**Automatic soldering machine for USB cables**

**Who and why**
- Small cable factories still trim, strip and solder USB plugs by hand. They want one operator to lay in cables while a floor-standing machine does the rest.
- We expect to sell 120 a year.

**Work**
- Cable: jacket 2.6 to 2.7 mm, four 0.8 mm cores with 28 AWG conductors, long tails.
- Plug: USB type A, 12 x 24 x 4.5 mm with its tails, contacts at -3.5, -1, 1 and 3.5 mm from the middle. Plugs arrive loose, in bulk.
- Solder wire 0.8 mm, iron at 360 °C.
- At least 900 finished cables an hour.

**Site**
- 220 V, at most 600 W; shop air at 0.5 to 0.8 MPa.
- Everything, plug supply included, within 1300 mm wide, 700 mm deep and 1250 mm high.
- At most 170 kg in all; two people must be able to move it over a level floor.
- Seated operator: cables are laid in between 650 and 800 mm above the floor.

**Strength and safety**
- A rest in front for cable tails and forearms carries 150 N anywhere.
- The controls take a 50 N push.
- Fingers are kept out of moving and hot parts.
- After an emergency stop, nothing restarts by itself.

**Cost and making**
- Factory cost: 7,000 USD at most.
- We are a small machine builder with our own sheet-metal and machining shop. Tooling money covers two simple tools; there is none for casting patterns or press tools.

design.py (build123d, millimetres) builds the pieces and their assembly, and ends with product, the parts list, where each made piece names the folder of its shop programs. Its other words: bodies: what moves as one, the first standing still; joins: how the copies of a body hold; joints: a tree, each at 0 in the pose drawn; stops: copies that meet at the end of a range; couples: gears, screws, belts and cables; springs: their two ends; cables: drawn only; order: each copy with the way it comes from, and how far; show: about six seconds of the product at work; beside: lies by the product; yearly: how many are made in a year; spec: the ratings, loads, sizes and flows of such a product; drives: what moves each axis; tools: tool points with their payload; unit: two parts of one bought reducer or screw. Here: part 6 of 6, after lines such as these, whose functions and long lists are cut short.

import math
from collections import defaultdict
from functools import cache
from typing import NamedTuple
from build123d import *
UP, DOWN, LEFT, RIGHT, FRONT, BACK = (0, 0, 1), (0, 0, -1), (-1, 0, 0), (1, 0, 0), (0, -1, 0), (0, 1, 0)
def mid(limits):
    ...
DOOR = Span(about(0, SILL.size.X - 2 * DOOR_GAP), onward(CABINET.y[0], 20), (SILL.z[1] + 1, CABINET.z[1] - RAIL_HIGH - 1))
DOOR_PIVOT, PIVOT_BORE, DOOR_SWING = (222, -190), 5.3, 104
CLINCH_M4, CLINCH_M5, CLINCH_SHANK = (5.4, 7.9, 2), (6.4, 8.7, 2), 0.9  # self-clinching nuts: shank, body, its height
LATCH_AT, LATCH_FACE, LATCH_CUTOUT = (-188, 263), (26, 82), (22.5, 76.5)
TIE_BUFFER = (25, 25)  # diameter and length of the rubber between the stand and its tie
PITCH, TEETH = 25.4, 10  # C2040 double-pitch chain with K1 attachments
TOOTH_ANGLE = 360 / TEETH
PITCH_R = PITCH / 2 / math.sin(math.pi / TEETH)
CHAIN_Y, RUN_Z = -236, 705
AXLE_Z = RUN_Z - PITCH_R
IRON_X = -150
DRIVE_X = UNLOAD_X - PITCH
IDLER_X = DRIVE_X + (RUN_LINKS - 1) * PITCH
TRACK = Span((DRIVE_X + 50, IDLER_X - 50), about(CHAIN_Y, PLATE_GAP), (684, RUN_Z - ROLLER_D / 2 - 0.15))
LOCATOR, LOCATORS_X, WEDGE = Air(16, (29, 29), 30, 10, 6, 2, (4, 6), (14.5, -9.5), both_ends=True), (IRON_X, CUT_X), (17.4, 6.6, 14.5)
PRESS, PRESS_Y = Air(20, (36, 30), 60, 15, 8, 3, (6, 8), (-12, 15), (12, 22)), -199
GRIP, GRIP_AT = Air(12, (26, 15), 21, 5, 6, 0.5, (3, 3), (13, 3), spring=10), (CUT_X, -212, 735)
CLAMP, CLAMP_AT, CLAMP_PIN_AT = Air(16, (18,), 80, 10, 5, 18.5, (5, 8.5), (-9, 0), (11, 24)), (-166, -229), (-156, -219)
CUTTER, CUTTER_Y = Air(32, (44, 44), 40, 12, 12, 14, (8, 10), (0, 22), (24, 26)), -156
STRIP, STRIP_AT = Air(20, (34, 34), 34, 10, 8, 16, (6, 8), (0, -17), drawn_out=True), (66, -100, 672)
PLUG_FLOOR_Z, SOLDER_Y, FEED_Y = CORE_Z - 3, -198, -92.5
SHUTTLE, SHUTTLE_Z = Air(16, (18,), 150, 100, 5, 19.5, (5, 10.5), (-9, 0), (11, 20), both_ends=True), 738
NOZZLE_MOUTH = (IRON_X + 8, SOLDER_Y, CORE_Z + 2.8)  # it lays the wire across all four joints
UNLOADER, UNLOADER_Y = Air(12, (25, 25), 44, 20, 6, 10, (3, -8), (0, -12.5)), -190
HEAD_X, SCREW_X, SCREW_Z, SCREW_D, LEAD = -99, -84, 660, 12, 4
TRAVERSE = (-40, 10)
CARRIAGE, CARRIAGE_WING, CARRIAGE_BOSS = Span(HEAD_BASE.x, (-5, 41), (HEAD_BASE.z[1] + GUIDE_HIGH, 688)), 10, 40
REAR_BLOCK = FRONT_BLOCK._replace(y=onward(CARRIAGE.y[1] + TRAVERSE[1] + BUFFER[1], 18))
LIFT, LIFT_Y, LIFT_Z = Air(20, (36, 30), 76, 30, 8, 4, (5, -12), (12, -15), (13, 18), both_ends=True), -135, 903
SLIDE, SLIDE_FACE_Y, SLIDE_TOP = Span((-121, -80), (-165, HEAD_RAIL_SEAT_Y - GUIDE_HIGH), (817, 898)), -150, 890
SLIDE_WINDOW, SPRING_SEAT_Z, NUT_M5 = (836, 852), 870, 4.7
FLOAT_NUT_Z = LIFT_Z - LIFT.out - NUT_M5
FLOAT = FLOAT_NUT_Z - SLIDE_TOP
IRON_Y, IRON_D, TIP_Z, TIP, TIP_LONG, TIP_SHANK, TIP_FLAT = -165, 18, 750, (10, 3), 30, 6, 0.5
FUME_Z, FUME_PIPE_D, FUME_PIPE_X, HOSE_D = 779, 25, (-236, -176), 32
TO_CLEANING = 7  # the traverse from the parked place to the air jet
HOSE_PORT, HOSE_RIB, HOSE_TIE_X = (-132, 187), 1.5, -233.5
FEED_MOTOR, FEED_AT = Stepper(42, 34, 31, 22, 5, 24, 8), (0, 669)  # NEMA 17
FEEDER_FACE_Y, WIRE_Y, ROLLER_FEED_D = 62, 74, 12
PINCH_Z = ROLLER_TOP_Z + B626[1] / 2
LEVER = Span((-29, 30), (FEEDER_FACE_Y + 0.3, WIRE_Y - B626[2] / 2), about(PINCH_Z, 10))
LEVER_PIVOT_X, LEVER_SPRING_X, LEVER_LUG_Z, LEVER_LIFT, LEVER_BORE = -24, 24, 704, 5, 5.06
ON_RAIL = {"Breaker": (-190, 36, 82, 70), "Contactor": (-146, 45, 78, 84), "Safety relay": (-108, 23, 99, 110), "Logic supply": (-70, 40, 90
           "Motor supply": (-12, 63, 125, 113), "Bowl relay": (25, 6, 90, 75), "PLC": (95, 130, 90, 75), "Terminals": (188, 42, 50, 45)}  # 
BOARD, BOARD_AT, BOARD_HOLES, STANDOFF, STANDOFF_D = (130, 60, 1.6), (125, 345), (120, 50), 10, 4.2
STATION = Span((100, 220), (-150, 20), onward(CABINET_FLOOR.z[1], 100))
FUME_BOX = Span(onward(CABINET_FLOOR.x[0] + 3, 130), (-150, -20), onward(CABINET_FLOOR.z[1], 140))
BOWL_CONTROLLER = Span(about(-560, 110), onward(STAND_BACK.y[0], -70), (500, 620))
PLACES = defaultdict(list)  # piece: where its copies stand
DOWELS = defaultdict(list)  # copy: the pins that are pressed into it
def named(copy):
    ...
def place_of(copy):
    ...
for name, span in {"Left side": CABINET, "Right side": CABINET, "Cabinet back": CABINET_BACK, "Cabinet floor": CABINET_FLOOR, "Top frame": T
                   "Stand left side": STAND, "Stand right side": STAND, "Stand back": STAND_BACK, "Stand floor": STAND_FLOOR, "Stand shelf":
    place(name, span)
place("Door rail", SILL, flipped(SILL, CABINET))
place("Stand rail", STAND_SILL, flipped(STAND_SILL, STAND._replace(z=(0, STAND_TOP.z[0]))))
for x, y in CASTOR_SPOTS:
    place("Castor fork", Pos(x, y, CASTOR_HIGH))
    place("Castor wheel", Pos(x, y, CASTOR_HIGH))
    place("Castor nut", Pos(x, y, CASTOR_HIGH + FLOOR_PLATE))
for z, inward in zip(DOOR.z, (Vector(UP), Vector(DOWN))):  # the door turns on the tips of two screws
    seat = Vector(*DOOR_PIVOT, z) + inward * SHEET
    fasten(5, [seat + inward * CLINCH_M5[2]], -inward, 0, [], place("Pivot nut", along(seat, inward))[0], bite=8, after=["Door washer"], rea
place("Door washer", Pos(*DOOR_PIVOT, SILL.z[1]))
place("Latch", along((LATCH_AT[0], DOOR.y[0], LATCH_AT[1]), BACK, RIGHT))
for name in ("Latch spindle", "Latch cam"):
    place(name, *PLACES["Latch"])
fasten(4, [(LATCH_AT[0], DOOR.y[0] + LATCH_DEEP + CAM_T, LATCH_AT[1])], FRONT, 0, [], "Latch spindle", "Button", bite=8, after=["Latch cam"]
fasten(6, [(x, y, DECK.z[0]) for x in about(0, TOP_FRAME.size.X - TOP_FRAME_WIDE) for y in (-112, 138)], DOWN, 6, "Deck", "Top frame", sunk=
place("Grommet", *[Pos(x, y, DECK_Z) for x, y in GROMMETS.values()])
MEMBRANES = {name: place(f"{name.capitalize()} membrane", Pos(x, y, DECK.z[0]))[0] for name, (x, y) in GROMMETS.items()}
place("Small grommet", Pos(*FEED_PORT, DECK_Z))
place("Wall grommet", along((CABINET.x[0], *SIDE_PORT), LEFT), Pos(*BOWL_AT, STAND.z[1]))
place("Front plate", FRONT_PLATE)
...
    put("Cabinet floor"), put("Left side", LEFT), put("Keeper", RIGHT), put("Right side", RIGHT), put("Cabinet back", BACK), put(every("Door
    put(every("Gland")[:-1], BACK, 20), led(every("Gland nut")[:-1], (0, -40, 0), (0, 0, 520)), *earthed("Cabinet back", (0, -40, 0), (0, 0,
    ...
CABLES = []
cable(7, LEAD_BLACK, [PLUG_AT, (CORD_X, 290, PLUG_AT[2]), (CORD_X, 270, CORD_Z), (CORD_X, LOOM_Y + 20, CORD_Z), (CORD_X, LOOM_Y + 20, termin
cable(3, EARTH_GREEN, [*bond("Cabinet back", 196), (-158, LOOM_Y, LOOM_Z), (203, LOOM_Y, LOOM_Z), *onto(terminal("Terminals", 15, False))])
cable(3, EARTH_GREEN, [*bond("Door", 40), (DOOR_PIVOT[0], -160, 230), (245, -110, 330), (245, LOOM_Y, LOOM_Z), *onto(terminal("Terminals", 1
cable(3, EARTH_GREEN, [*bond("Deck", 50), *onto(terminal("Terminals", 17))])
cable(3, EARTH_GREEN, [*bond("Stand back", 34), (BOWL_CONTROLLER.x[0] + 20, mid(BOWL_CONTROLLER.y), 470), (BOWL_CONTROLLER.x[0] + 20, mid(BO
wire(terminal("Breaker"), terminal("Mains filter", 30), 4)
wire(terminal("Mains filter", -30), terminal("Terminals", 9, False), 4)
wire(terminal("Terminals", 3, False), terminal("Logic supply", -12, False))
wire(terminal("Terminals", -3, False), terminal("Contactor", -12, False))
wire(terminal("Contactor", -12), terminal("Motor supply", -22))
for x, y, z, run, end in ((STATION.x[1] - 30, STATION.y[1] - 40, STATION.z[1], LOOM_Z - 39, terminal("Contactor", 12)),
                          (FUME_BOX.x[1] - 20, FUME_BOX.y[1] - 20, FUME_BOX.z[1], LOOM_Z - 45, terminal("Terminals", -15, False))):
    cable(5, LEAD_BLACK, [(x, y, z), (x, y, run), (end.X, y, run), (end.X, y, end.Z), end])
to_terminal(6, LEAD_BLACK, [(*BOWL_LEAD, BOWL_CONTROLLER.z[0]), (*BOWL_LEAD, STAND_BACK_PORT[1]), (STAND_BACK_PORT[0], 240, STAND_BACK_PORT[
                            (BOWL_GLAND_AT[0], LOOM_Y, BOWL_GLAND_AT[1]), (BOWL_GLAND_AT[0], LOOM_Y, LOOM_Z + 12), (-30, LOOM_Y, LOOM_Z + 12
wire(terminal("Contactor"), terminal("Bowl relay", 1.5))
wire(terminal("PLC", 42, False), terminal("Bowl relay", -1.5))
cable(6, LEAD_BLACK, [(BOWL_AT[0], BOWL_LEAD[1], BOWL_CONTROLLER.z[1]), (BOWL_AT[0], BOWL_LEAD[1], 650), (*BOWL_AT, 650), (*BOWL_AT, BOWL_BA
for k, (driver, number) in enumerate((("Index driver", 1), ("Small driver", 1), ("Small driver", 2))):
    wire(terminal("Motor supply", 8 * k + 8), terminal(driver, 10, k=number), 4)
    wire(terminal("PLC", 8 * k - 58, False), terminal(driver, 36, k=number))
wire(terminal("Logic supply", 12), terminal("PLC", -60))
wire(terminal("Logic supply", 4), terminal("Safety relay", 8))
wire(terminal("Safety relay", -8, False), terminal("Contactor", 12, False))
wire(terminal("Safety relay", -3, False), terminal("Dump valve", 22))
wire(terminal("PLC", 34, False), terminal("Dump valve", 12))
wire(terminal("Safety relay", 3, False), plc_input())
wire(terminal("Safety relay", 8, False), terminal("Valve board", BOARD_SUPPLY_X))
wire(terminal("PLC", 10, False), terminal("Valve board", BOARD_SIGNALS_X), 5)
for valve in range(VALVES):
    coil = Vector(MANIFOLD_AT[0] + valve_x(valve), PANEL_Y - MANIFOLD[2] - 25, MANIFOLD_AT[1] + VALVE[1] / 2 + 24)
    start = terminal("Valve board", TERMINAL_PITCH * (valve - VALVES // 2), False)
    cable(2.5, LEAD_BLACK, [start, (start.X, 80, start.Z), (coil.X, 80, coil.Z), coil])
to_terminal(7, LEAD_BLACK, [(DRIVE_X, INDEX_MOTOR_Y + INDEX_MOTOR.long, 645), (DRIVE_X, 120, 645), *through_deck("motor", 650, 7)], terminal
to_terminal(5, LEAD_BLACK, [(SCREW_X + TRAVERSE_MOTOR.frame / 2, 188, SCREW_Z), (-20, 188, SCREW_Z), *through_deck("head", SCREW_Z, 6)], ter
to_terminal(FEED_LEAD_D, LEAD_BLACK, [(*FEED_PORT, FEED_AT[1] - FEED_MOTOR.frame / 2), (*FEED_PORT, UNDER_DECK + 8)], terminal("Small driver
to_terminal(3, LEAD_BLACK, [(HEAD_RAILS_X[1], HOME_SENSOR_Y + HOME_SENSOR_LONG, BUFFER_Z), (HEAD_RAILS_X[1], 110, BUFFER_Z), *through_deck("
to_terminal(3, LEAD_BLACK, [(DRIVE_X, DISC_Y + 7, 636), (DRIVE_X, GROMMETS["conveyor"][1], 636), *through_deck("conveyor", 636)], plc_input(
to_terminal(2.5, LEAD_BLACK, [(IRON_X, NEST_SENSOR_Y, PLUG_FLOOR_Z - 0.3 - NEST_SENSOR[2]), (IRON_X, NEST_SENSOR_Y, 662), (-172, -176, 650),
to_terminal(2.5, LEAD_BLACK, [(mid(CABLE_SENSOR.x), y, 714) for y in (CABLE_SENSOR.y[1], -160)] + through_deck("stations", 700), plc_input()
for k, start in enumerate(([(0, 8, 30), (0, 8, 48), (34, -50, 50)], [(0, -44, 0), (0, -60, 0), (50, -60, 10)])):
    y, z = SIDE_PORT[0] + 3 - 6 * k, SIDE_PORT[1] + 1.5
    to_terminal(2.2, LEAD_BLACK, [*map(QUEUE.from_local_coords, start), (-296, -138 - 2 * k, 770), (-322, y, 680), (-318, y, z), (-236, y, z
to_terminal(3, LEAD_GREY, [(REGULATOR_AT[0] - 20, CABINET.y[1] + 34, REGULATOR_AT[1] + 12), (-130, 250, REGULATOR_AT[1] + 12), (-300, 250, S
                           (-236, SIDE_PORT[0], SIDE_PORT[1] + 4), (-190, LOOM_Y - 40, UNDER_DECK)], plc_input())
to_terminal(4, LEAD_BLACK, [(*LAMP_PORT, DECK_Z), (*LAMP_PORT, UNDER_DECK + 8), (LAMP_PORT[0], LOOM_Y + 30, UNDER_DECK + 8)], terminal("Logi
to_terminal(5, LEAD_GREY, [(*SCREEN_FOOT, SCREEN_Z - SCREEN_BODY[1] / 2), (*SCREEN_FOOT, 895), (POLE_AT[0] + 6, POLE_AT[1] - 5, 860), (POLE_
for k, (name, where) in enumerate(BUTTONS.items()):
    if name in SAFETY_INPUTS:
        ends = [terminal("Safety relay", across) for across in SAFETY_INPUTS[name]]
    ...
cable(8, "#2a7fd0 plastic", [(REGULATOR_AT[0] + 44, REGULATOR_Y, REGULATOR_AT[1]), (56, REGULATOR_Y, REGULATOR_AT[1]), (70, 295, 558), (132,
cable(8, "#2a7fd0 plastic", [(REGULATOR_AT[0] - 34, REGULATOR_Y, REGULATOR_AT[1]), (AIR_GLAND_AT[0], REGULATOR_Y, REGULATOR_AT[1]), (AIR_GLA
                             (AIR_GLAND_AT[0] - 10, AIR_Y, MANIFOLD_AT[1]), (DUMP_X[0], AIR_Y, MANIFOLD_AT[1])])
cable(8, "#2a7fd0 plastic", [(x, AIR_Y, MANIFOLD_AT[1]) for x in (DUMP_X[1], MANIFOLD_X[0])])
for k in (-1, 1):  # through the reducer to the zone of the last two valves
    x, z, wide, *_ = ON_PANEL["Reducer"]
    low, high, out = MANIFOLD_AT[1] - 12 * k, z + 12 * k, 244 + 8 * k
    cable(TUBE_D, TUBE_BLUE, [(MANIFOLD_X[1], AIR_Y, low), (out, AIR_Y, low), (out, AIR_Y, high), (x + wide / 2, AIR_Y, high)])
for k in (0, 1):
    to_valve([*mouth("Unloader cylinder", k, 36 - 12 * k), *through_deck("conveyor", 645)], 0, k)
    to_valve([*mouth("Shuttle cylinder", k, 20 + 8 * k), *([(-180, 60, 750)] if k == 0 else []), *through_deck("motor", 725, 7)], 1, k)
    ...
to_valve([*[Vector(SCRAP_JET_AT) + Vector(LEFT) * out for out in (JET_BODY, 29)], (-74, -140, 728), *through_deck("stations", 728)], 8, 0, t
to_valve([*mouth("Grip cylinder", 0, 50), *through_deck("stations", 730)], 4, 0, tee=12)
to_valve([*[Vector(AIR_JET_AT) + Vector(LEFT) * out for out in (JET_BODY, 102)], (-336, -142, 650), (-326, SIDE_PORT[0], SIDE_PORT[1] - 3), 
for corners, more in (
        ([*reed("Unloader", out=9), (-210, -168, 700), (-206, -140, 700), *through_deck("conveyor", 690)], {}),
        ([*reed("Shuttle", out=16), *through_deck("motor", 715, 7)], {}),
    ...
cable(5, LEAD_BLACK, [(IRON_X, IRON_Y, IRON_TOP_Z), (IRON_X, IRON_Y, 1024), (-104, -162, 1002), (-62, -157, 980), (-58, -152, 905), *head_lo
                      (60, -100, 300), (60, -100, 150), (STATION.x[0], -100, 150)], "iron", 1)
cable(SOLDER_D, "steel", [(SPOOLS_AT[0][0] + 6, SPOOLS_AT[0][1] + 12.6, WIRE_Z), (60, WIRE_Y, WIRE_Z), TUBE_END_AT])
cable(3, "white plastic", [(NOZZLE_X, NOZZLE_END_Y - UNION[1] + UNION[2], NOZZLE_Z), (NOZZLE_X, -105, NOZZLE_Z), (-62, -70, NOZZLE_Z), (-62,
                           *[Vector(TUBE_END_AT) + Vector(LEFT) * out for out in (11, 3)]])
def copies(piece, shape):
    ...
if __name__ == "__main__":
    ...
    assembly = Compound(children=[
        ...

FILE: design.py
        PLACES["Bowl controller"][0] * make_case(BOWL_CONTROLLER, "Bowl controller"),  # Bowl controller-1
        PLACES["Tie plate"][0] * make_tie_plate(),  # Tie plate-1
        *copies("Tie nut", make_round((CLINCH_M5[0], -CLINCH_SHANK, 0), (CLINCH_M5[1], 0, CLINCH_M5[2]), bore=5)),  # Tie nut
        *copies("Tie buffer", make_round((TIE_BUFFER[0], 0, TIE_BUFFER[1]), piece="Tie buffer")),  # Tie buffer
        PLACES["Chute floor"][0] * make_chute_floor(),  # Chute floor-1
        PLACES["Chute strip"][0] * make_chute_strip(),  # Chute strip-1
        PLACES["Chute cheek"][0] * make_chute_cheek(),  # Chute cheek-1
        PLACES["Chute front cheek"][0] * make_chute_front_cheek(),  # Chute front cheek-1
        *copies("Chute lug", make_chute_lug()),  # Chute lug
        *copies("Chute bridge", make_chute_bridge()),  # Chute bridge
        PLACES["Queue sensor"][0] * make_queue_sensor(),  # Queue sensor-1
        PLACES["Control panel"][0] * make_control_panel(),  # Control panel-1
        PLACES["DIN rail"][0] * make_din_rail(),  # DIN rail-1
        PLACES["Breaker"][0] * make_rail_unit("Breaker"),  # Breaker-1
        PLACES["Contactor"][0] * make_rail_unit("Contactor"),  # Contactor-1
        PLACES["Safety relay"][0] * make_rail_unit("Safety relay"),  # Safety relay-1
        PLACES["Logic supply"][0] * make_rail_unit("Logic supply"),  # Logic supply-1
        PLACES["Motor supply"][0] * make_rail_unit("Motor supply"),  # Motor supply-1
        PLACES["Bowl relay"][0] * make_rail_unit("Bowl relay"),  # Bowl relay-1
        PLACES["PLC"][0] * make_rail_unit("PLC"),  # PLC-1
        PLACES["Terminals"][0] * make_rail_unit("Terminals"),  # Terminals-1
        PLACES["Mains filter"][0] * make_panel_unit("Mains filter"),  # Mains filter-1
        PLACES["Index driver"][0] * make_panel_unit("Index driver"),  # Index driver-1
        *copies("Small driver", make_panel_unit("Small driver")),  # Small driver
        PLACES["Dump valve"][0] * make_panel_unit("Dump valve"),  # Dump valve-1
        PLACES["Reducer"][0] * make_panel_unit("Reducer"),  # Reducer-1
        PLACES["Valve board"][0] * make_valve_board(),  # Valve board-1
        *copies("Standoff", make_round((STANDOFF_D, 0, STANDOFF), bore=3)),  # Standoff
        PLACES["Valve manifold"][0] * make_valve_manifold(),  # Valve manifold-1
        PLACES["Soldering station"][0] * make_case(STATION, "Soldering station"),  # Soldering station-1
        PLACES["Fume filter"][0] * make_case(FUME_BOX, "Fume filter"),  # Fume filter-1
        PLACES["Regulator"][0] * make_regulator(),  # Regulator-1
        *copies("Regulator nut", make_round((CLINCH_M4[0], -CLINCH_SHANK, 0), (CLINCH_M4[1], 0, CLINCH_M4[2]), bore=4)),  # Regulator nut
        *copies("Gland", make_gland()),  # Gland
        *copies("Gland nut", make_nut(16, 24, 8)),  # Gland nut
        *copies("Earth stud", make_round((5, 0, 12))),  # Earth stud
        *copies("Lock washer", make_round((10, 0, 0.6), bore=5.3)),  # Lock washer
        *copies("Earth lug", make_earth_lug()),  # Earth lug
        *copies("Earth nut", make_nut(5, 8, NUT_M5)),  # Earth nut
        PLACES["Mains plug"][0] * make_mains_plug(),  # Mains plug-1
        *copies("Button screw M3x6", make_screw("Button screw M3x6")),  # Button screw M3x6
        *copies("Button screw M3x12", make_screw("Button screw M3x12")),  # Button screw M3x12
        *copies("Button screw M4x5", make_screw("Button screw M4x5")),  # Button screw M4x5
        *copies("Button screw M4x6", make_screw("Button screw M4x6")),  # Button screw M4x6
        *copies("Button screw M4x8", make_screw("Button screw M4x8")),  # Button screw M4x8
        *copies("Button screw M4x10", make_screw("Button screw M4x10")),  # Button screw M4x10
        *copies("Button screw M4x12", make_screw("Button screw M4x12")),  # Button screw M4x12
        *copies("Button screw M5x8", make_screw("Button screw M5x8")),  # Button screw M5x8
        PLACES["Button screw M5x10"][0] * make_screw("Button screw M5x10"),  # Button screw M5x10-1
        *copies("Button screw M6x8", make_screw("Button screw M6x8")),  # Button screw M6x8
        *copies("Button screw M6x10", make_screw("Button screw M6x10")),  # Button screw M6x10
        *copies("Button screw M6x12", make_screw("Button screw M6x12")),  # Button screw M6x12
        *copies("Cap screw M3x6", make_screw("Cap screw M3x6")),  # Cap screw M3x6
        *copies("Cap screw M3x8", make_screw("Cap screw M3x8")),  # Cap screw M3x8
        *copies("Cap screw M3x12", make_screw("Cap screw M3x12")),  # Cap screw M3x12
        *copies("Cap screw M3x20", make_screw("Cap screw M3x20")),  # Cap screw M3x20
        *copies("Cap screw M3x25", make_screw("Cap screw M3x25")),  # Cap screw M3x25
        *copies("Cap screw M3x30", make_screw("Cap screw M3x30")),  # Cap screw M3x30
        *copies("Cap screw M3x35", make_screw("Cap screw M3x35")),  # Cap screw M3x35
        *copies("Cap screw M3x45", make_screw("Cap screw M3x45")),  # Cap screw M3x45
        *copies("Cap screw M4x8", make_screw("Cap screw M4x8")),  # Cap screw M4x8
        *copies("Cap screw M4x12", make_screw("Cap screw M4x12")),  # Cap screw M4x12
        *copies("Cap screw M4x16", make_screw("Cap screw M4x16")),  # Cap screw M4x16
        *copies("Cap screw M4x20", make_screw("Cap screw M4x20")),  # Cap screw M4x20
        *copies("Cap screw M4x30", make_screw("Cap screw M4x30")),  # Cap screw M4x30
        *copies("Cap screw M4x35", make_screw("Cap screw M4x35")),  # Cap screw M4x35
        *copies("Cap screw M4x45", make_screw("Cap screw M4x45")),  # Cap screw M4x45
        *copies("Cap screw M4x65", make_screw("Cap screw M4x65")),  # Cap screw M4x65
        *copies("Cap screw M5x8", make_screw("Cap screw M5x8")),  # Cap screw M5x8
        *copies("Cap screw M5x12", make_screw("Cap screw M5x12")),  # Cap screw M5x12
        *copies("Cap screw M5x16", make_screw("Cap screw M5x16")),  # Cap screw M5x16
        *copies("Cap screw M5x20", make_screw("Cap screw M5x20")),  # Cap screw M5x20
        *copies("Cap screw M5x25", make_screw("Cap screw M5x25")),  # Cap screw M5x25
        *copies("Cap screw M5x35", make_screw("Cap screw M5x35")),  # Cap screw M5x35
        PLACES["Cap screw M5x55"][0] * make_screw("Cap screw M5x55"),  # Cap screw M5x55-1
        *copies("Cap screw M6x12", make_screw("Cap screw M6x12")),  # Cap screw M6x12
        *copies("Flat screw M3x16", make_screw("Flat screw M3x16")),  # Flat screw M3x16
        PLACES["Set screw M3x3"][0] * make_screw("Set screw M3x3"),  # Set screw M3x3-1
        PLACES["Set screw M3x4"][0] * make_screw("Set screw M3x4"),  # Set screw M3x4-1
        PLACES["Set screw M3x5"][0] * make_screw("Set screw M3x5"),  # Set screw M3x5-1
        *copies("Set screw M4x6", make_screw("Set screw M4x6")),  # Set screw M4x6
        PLACES["Set screw M5x6"][0] * make_screw("Set screw M5x6"),  # Set screw M5x6-1
        *copies("Tapping screw 2.2x5", make_screw("Tapping screw 2.2x5")),  # Tapping screw 2.2x5
    ])


# ================================================================ the product
def joined(kind, *pairs):
    return [[named(a), named(b), kind] for a, b in pairs]


def hinge(name, on, moves, at, axis, limits=None, **more):
    return {"name": name, "type": "hinge", "on": on, "moves": moves, "at": list(at), "axis": list(axis), **({"range": list(limits)} if limits else {}), **more}


def slide(name, on, moves, at, axis, limits, **more):
    return {"name": name, "type": "slide", "on": on, "moves": moves, "at": list(at), "axis": list(axis), "range": list(limits), **more}


STROKES = {"iron locator": ("Locator", 1, "frame", "iron locator"), "cutter locator": ("Locator", 2, "frame", "cutter locator"), "strip pull": ("Strip", 1, "frame", "stripper"),
           "core grip": ("Grip", 1, "frame", "grip"), "cutter": ("Cutter", 1, "stripper", "ram"), "core press": ("Press", 1, "frame", "press"), "plug shuttle": ("Shuttle", 1, "frame", "shuttle"),
           "core clamp": ("Clamp", 1, "frame", "clamp"), "unloader": ("Unloader", 1, "frame", "unloader"), "head lift": ("Lift", 1, "head", "lift")}
TO_JOINT = SOLDER_Y - IRON_Y  # from the parked place to the joint
AIR_LINE, AIR_REDUCED, AIR_SPEED = (0.5, 0.8), (0.2, 0.2), 200  # lowest and highest MPa; mm/s
WIRE_LAID, WIRE_MELTED = NOZZLE_MOUTH[0] - IRON_X + TIP[0] / 2, TIP[0]  # mm of solder wire; what isn't melted is drawn back into the nozzle
FEED_PER_MM = 360 / (math.pi * ROLLER_FEED_D)


def stroke_joint(joint):
    name, k, on, moves = STROKES[joint]
    face, air = Plane(place_of(f"{name} cylinder-{k}")), AIR[name][0]
    return slide(joint, on, moves, face.origin, face.z_dir * (1 if air.drawn_out else -1), (0, air.stroke), **({"after": {"head traverse": TO_JOINT}} if name == "Lift" else {}))


def stroke_drive(joint):
    name, k, *_ = STROKES[joint]
    air = AIR[name][0]
    area = math.pi / 4 * (air.bore ** 2 - air.rod ** 2 * bool(air.adjuster or air.drawn_out))
    rated, peak = (round(pressure * area - air.spring) for pressure in (AIR_REDUCED if air is CLAMP else AIR_LINE))
    return {"joint": joint, "by": [f"{name} cylinder-{k}", f"{name} rod-{k}"], "rated": rated, "peak": peak, "speed": AIR_SPEED}


product = {
    "name": "Automatic USB connector soldering machine",
    "yearly": 120,
    "pieces": PIECES,
    "bodies": BODIES,
    "joins": [
        # MIG stitch welds on cabinet and stand, TIG on stainless
        *joined("weld", *[(side, other) for side in ("Left side", "Right side") for other in ("Cabinet floor", "Cabinet back", "Top frame", "Door rail-1", "Door rail-2")], ("Keeper", "Left side"),
                *[(side, other) for side in ("Stand left side", "Stand right side") for other in ("Stand floor", "Stand back", "Stand shelf", "Stand top", "Stand rail-1", "Stand rail-2")],
                ("Left guard", "Left rim"), ("Right guard", "Right hood"), ("Right cheek", "Right hood"), ("Tray", "Tray rod"), ("Pole", "Pole flange-1"), ("Pole", "Pole flange-2"),
                *[("Housing band", other) for other in ("Housing front", *every("Housing lug"))], ("Chute floor", "Chute cheek"), ("Chute floor", "Chute front cheek"),
                ("Unloader fork", "Ejector"), *[("Scrap tray", end) for end in every("Scrap tray end")], *[("Chute cheek", lug) for lug in every("Chute lug")], *[("Chute strip", bridge) for bridge in every("Chute bridge")]),
        *joined("press", ("Chain bearing outer ring-1", "Front plate"), ("Chain bearing outer ring-2", "Rear plate"), *[(f"Chain bearing inner ring-{k}", "Drive shaft") for k in (1, 2)],
                *[(f"Chain bearing outer ring-{k}", "Idler sprocket") for k in (3, 4)], ("Screw bearing outer ring-1", "Front block"), ("Screw bearing inner ring-1", "Ball screw"),
                *[(f"Screw bearing outer ring-{k}", "Rear block") for k in (2, 3)], ("Guide pin", "Clamp finger"), ("Guide bush", "Clamp bracket"),
                *[(pin, holder) for holder, pins in DOWELS.items() for pin in pins],
                ("Small grommet", "Deck"), ("Fume hose", "Fume pipe"), ("Fume hose", "Fume filter")),
        # These are self-clinching: the sheet flows into a groove under their knurl, and nothing rests on a fit
        *joined("press", *[(nut, "Door") for nut in every("Pivot nut")], *[(nut, "Cabinet back") for nut in every("Regulator nut")], *[(nut, "Left side") for nut in every("Tie nut")], *zip(every("Earth stud"), EARTHS),
                *[(post, "Control panel") for post in every("Standoff")]),
        # The caps are sold on their bodies, and the union grips the nozzle with a toothed collet
        *joined("press", *zip(BUTTONS, every("Button body")), ("Tube union", "Solder nozzle")),
        *joined("clamp", ("Index coupling", "Drive shaft"), ("Index coupling", "Index rotor"), ("Screw coupling", "Ball screw"), ("Screw coupling", "Traverse rotor"), ("Iron clamp", "Iron handle"),
                ("Latch", "Door")),
        *joined("tie", ("Hose tie", "Fume hose")),
        *joined("snap", *[(unit, "DIN rail") for unit in ON_RAIL], *zip(every("Wall grommet"), ("Left side", "Stand top")), *[(bush, "Deck") for bush in every("Grommet")]),
        # The chain is held on its sprockets by its own tension
        *joined("linked", ("Wrap chain-1", "Idler sprocket"), ("Wrap chain-2", "Drive sprocket")),
        *joined("rests", ("Spool", "Deck"), ("Spare spool", "Deck"), ("Scrap tray", "Deck"), ("Dross cup", "Table"), *[(thing, "Shelf") for thing in (*LYING_COMBS, "Cranked key")]),
    ],

    "joints": [
        hinge("index", "frame", "drive", (DRIVE_X, CHAIN_Y, AXLE_Z), FRONT, (-TOOTH_ANGLE, TOOTH_ANGLE)),
        slide("top run", "frame", "top run", (mid(TRACK.x), CHAIN_Y, RUN_Z), LEFT, (-PITCH, PITCH)),
        slide("return run", "frame", "return run", (mid(TRACK.x), CHAIN_Y, AXLE_Z - PITCH_R), RIGHT, (-PITCH, PITCH)),
        hinge("idler", "frame", "idler", (IDLER_X, CHAIN_Y, AXLE_Z), FRONT, (-TOOTH_ANGLE, TOOTH_ANGLE)),
        slide("head traverse", "frame", "head", (SCREW_X, mid(CARRIAGE.y), SCREW_Z), BACK, TRAVERSE),
        hinge("ball screw", "frame", "screw", (SCREW_X, REAR_BLOCK.y[0], SCREW_Z), BACK),
        *map(stroke_joint, STROKES),
        slide("iron float", "lift", "iron", (HEAD_X, LIFT_Y, SLIDE_TOP), UP, (0, FLOAT), after={"head traverse": TO_JOINT, "head lift": LIFT.stroke}),
        hinge("solder feed", "frame", "feed", (FEED_AT[0], WIRE_Y, FEED_AT[1]), FRONT),
        hinge("pinch lever", "frame", "lever", (LEVER_PIVOT_X, mid(LEVER.y), PINCH_Z), FRONT, (0, LEVER_LIFT)),
        hinge("pinch roller", "lever", "pinch", (FEED_AT[0], WIRE_Y, PINCH_Z), FRONT),
        hinge("door", "frame", "door", (*DOOR_PIVOT, mid(DOOR.z)), UP, (0, DOOR_SWING), after={"latch": 90}),
        hinge("latch", "door", "latch", (LATCH_AT[0], DOOR.y[1], LATCH_AT[1]), BACK, (0, 90), holds_by=some("Latch", "Latch spindle")),
    ],
    "stops": [{"joint": "head traverse", "at": TRAVERSE[k], "between": some("Carriage", f"Buffer-{k + 1}")} for k in (0, 1)] + [
        {"joint": "strip pull", "at": STRIP.stroke, "between": some("Strip wall", "Stop rod")},
        {"joint": "head lift", "at": LIFT.stroke, "between": some("Shock absorber", "Head plate")},
        {"joint": "iron float", "at": FLOAT, "between": some("Head slide", "Float nut")},
        {"joint": "pinch lever", "at": 0, "between": some("Pinch bearing outer ring", "Feed roller")},
        {"joint": "door", "at": 0, "between": some("Door", "Keeper")}],
    "couples": [
        {"follows": "return run", "drive": "index", "ratio": PITCH / TOOTH_ANGLE, "between": some("Return chain", "Drive sprocket")},
        {"follows": "top run", "drive": "index", "ratio": PITCH / TOOTH_ANGLE, "between": some("Top chain", "Drive sprocket")},
        {"follows": "idler", "drive": "top run", "ratio": TOOTH_ANGLE / PITCH, "between": some("Idler sprocket", "Top chain")},
        {"follows": "ball screw", "drive": "head traverse", "ratio": -360 / LEAD, "between": some("Ball screw", "Ball nut"), "unit": True},
        {"follows": "pinch roller", "drive": "solder feed", "between": some("Pinch bearing outer ring", "Feed roller"), "friction": True}],
    "springs": [
        {"copy": "Float spring-1", "from": ["iron", [HEAD_X, LIFT_Y, SPRING_SEAT_Z]], "to": ["lift", [HEAD_X, LIFT_Y, FLOAT_NUT_Z]]},
        {"copy": "Lever spring-1", "from": ["lever", list(LEVER_SPRING_AT)], "to": ["frame", [*LEVER_SPRING_AT[:2], LEVER_LUG_Z]]}],
    "drives": [  # the motors at full current; the cylinders at the lowest and the highest air pressure
        {"joint": "index", "by": some("Index motor", "Index rotor"), "rated": 5, "peak": 8.5, "speed": 360},
        {"joint": "head traverse", "by": some("Traverse motor", "Traverse rotor"), "rated": 700, "peak": 2000, "speed": 100},
        {"joint": "solder feed", "by": some("Feed motor", "Feed rotor"), "rated": 0.2, "peak": 0.3, "speed": 260},
        *map(stroke_drive, STROKES)],
    "tools": [{"on": "Tip-1", "at": [IRON_X, IRON_Y, TIP_Z], "payload_kg": 0.15}],
    "order": ORDER,
    # Supply rails
    #   220 V, 2.7 A: plug, breaker, mains filter, terminals; from these the logic supply, the fume filter and the contactor.
    #   220 V behind the contactor: motor supply, soldering station and, by a relay, the bowl controller.
    #   Earth: cabinet, door and deck each have a lead to the earth clamp, which also bonds the control panel; the stand has one to the bowl controller's earth core.
    #   48 V, 5 A: motor supply; index driver (5 A a phase), traverse driver (3 A, set to 0.7 so that a stall spares the screw's bearings), feed driver (1.2 A).
    #   24 V, 2.5 A: logic supply; PLC, safety relay, touch screen, lamp, sensors, and through the safety relay the contactor, the dump valve (0.1 A) and the valve board (9 x 0.1 A).
    #   Air, 0.5 to 0.8 MPa: regulator, dump valve, manifold; a 5/2 valve for each cylinder (one for both locators, one for grip and press), the lift's with a pilot check block.
    #   Air, 0.2 MPa: reducer; the core clamp's valve, and a 3/2 valve for both air jets.
    #   Flow controls set the speed of every cylinder: at its ports, or for the locators at their valve.
    # PLC inputs, 24: fourteen reed switches, index, home, queue, cable and nest sensors, pressure switch, the safety relay's state, Start, Halt and Step.
    # PLC outputs: three step trains, nine valves, dump valve, buzzer, bowl relay.
    # A plug is fed and soldered only for a fixture that carries a cable, and only into an empty nest; a stroke that doesn't end, or a plug left in the nest, halts the machine.
    # The stop button's two channels open the safety relay. It drops the contactor and the dump valve at once, and the valve board a second later, when the air is out, so
    # that no cylinder strokes; the check block holds the iron where it is. Releasing the button starts nothing: Reset closes the relay, and the PLC, which cleared its
    # outputs at the stop, then waits for Start, lets the air in softly and homes the axes.
    "cables": CABLES,
    "show": [
        {"move": {"iron locator": LOCATOR.stroke, "cutter locator": LOCATOR.stroke, "plug shuttle": SHUTTLE.stroke}, "seconds": 0.7},
        {"move": {"core grip": GRIP.stroke, "core press": PRESS.stroke, "core clamp": CLAMP.stroke, "head traverse": TO_JOINT}, "seconds": 0.6},
        {"move": {"cutter": CUTTER.stroke, "solder feed": round(WIRE_LAID * FEED_PER_MM)}, "seconds": 0.6},
        {"move": {"head lift": LIFT.stroke, "strip pull": STRIP.stroke}, "seconds": 0.6},
        {"move": {"solder feed": round(WIRE_MELTED * FEED_PER_MM)}, "seconds": 0.5},
        {"move": {"head lift": 0, "cutter": 0, "unloader": UNLOADER.stroke}, "seconds": 0.6},
        {"move": {"head traverse": TO_CLEANING, "plug shuttle": 0, "core grip": 0, "core press": 0, "unloader": 0}, "seconds": 0.7},
        {"move": {"core clamp": 0, "iron locator": 0, "cutter locator": 0}, "seconds": 0.3},
        {"move": {"index": TOOTH_ANGLE / 2}, "seconds": 0.15, "steady": True},
        {"move": {"index": TOOTH_ANGLE, "strip pull": 0}, "seconds": 0.15, "steady": True},  # the blades come forward between two cables
        {"move": {"index": -TOOTH_ANGLE}, "seconds": 0.02},
        {"move": {"index": 0}, "seconds": 0.3, "steady": True},
        {"move": {"iron locator": LOCATOR.stroke, "cutter locator": LOCATOR.stroke, "head traverse": 0}, "seconds": 0.5}],
    "beside": ["Mains plug-1"],
    "spec": {
        "grams": 150000,
        "volts": 220, "watts": 600, "hot": {"Tip-1": 360},
        "flows": [{"of": "air", "bar": 0, "in": [FUME_PIPE_X[1] - 3, IRON_Y, FUME_Z], "out": [FUME_BOX.x[0] - 3, *HOSE_PORT], "bore": 20}],
        "loads": [{"on": "Shelf-1", "newtons": 150}, {"on": "Touch screen-1", "newtons": 50, "way": list(BACK)}]},
}
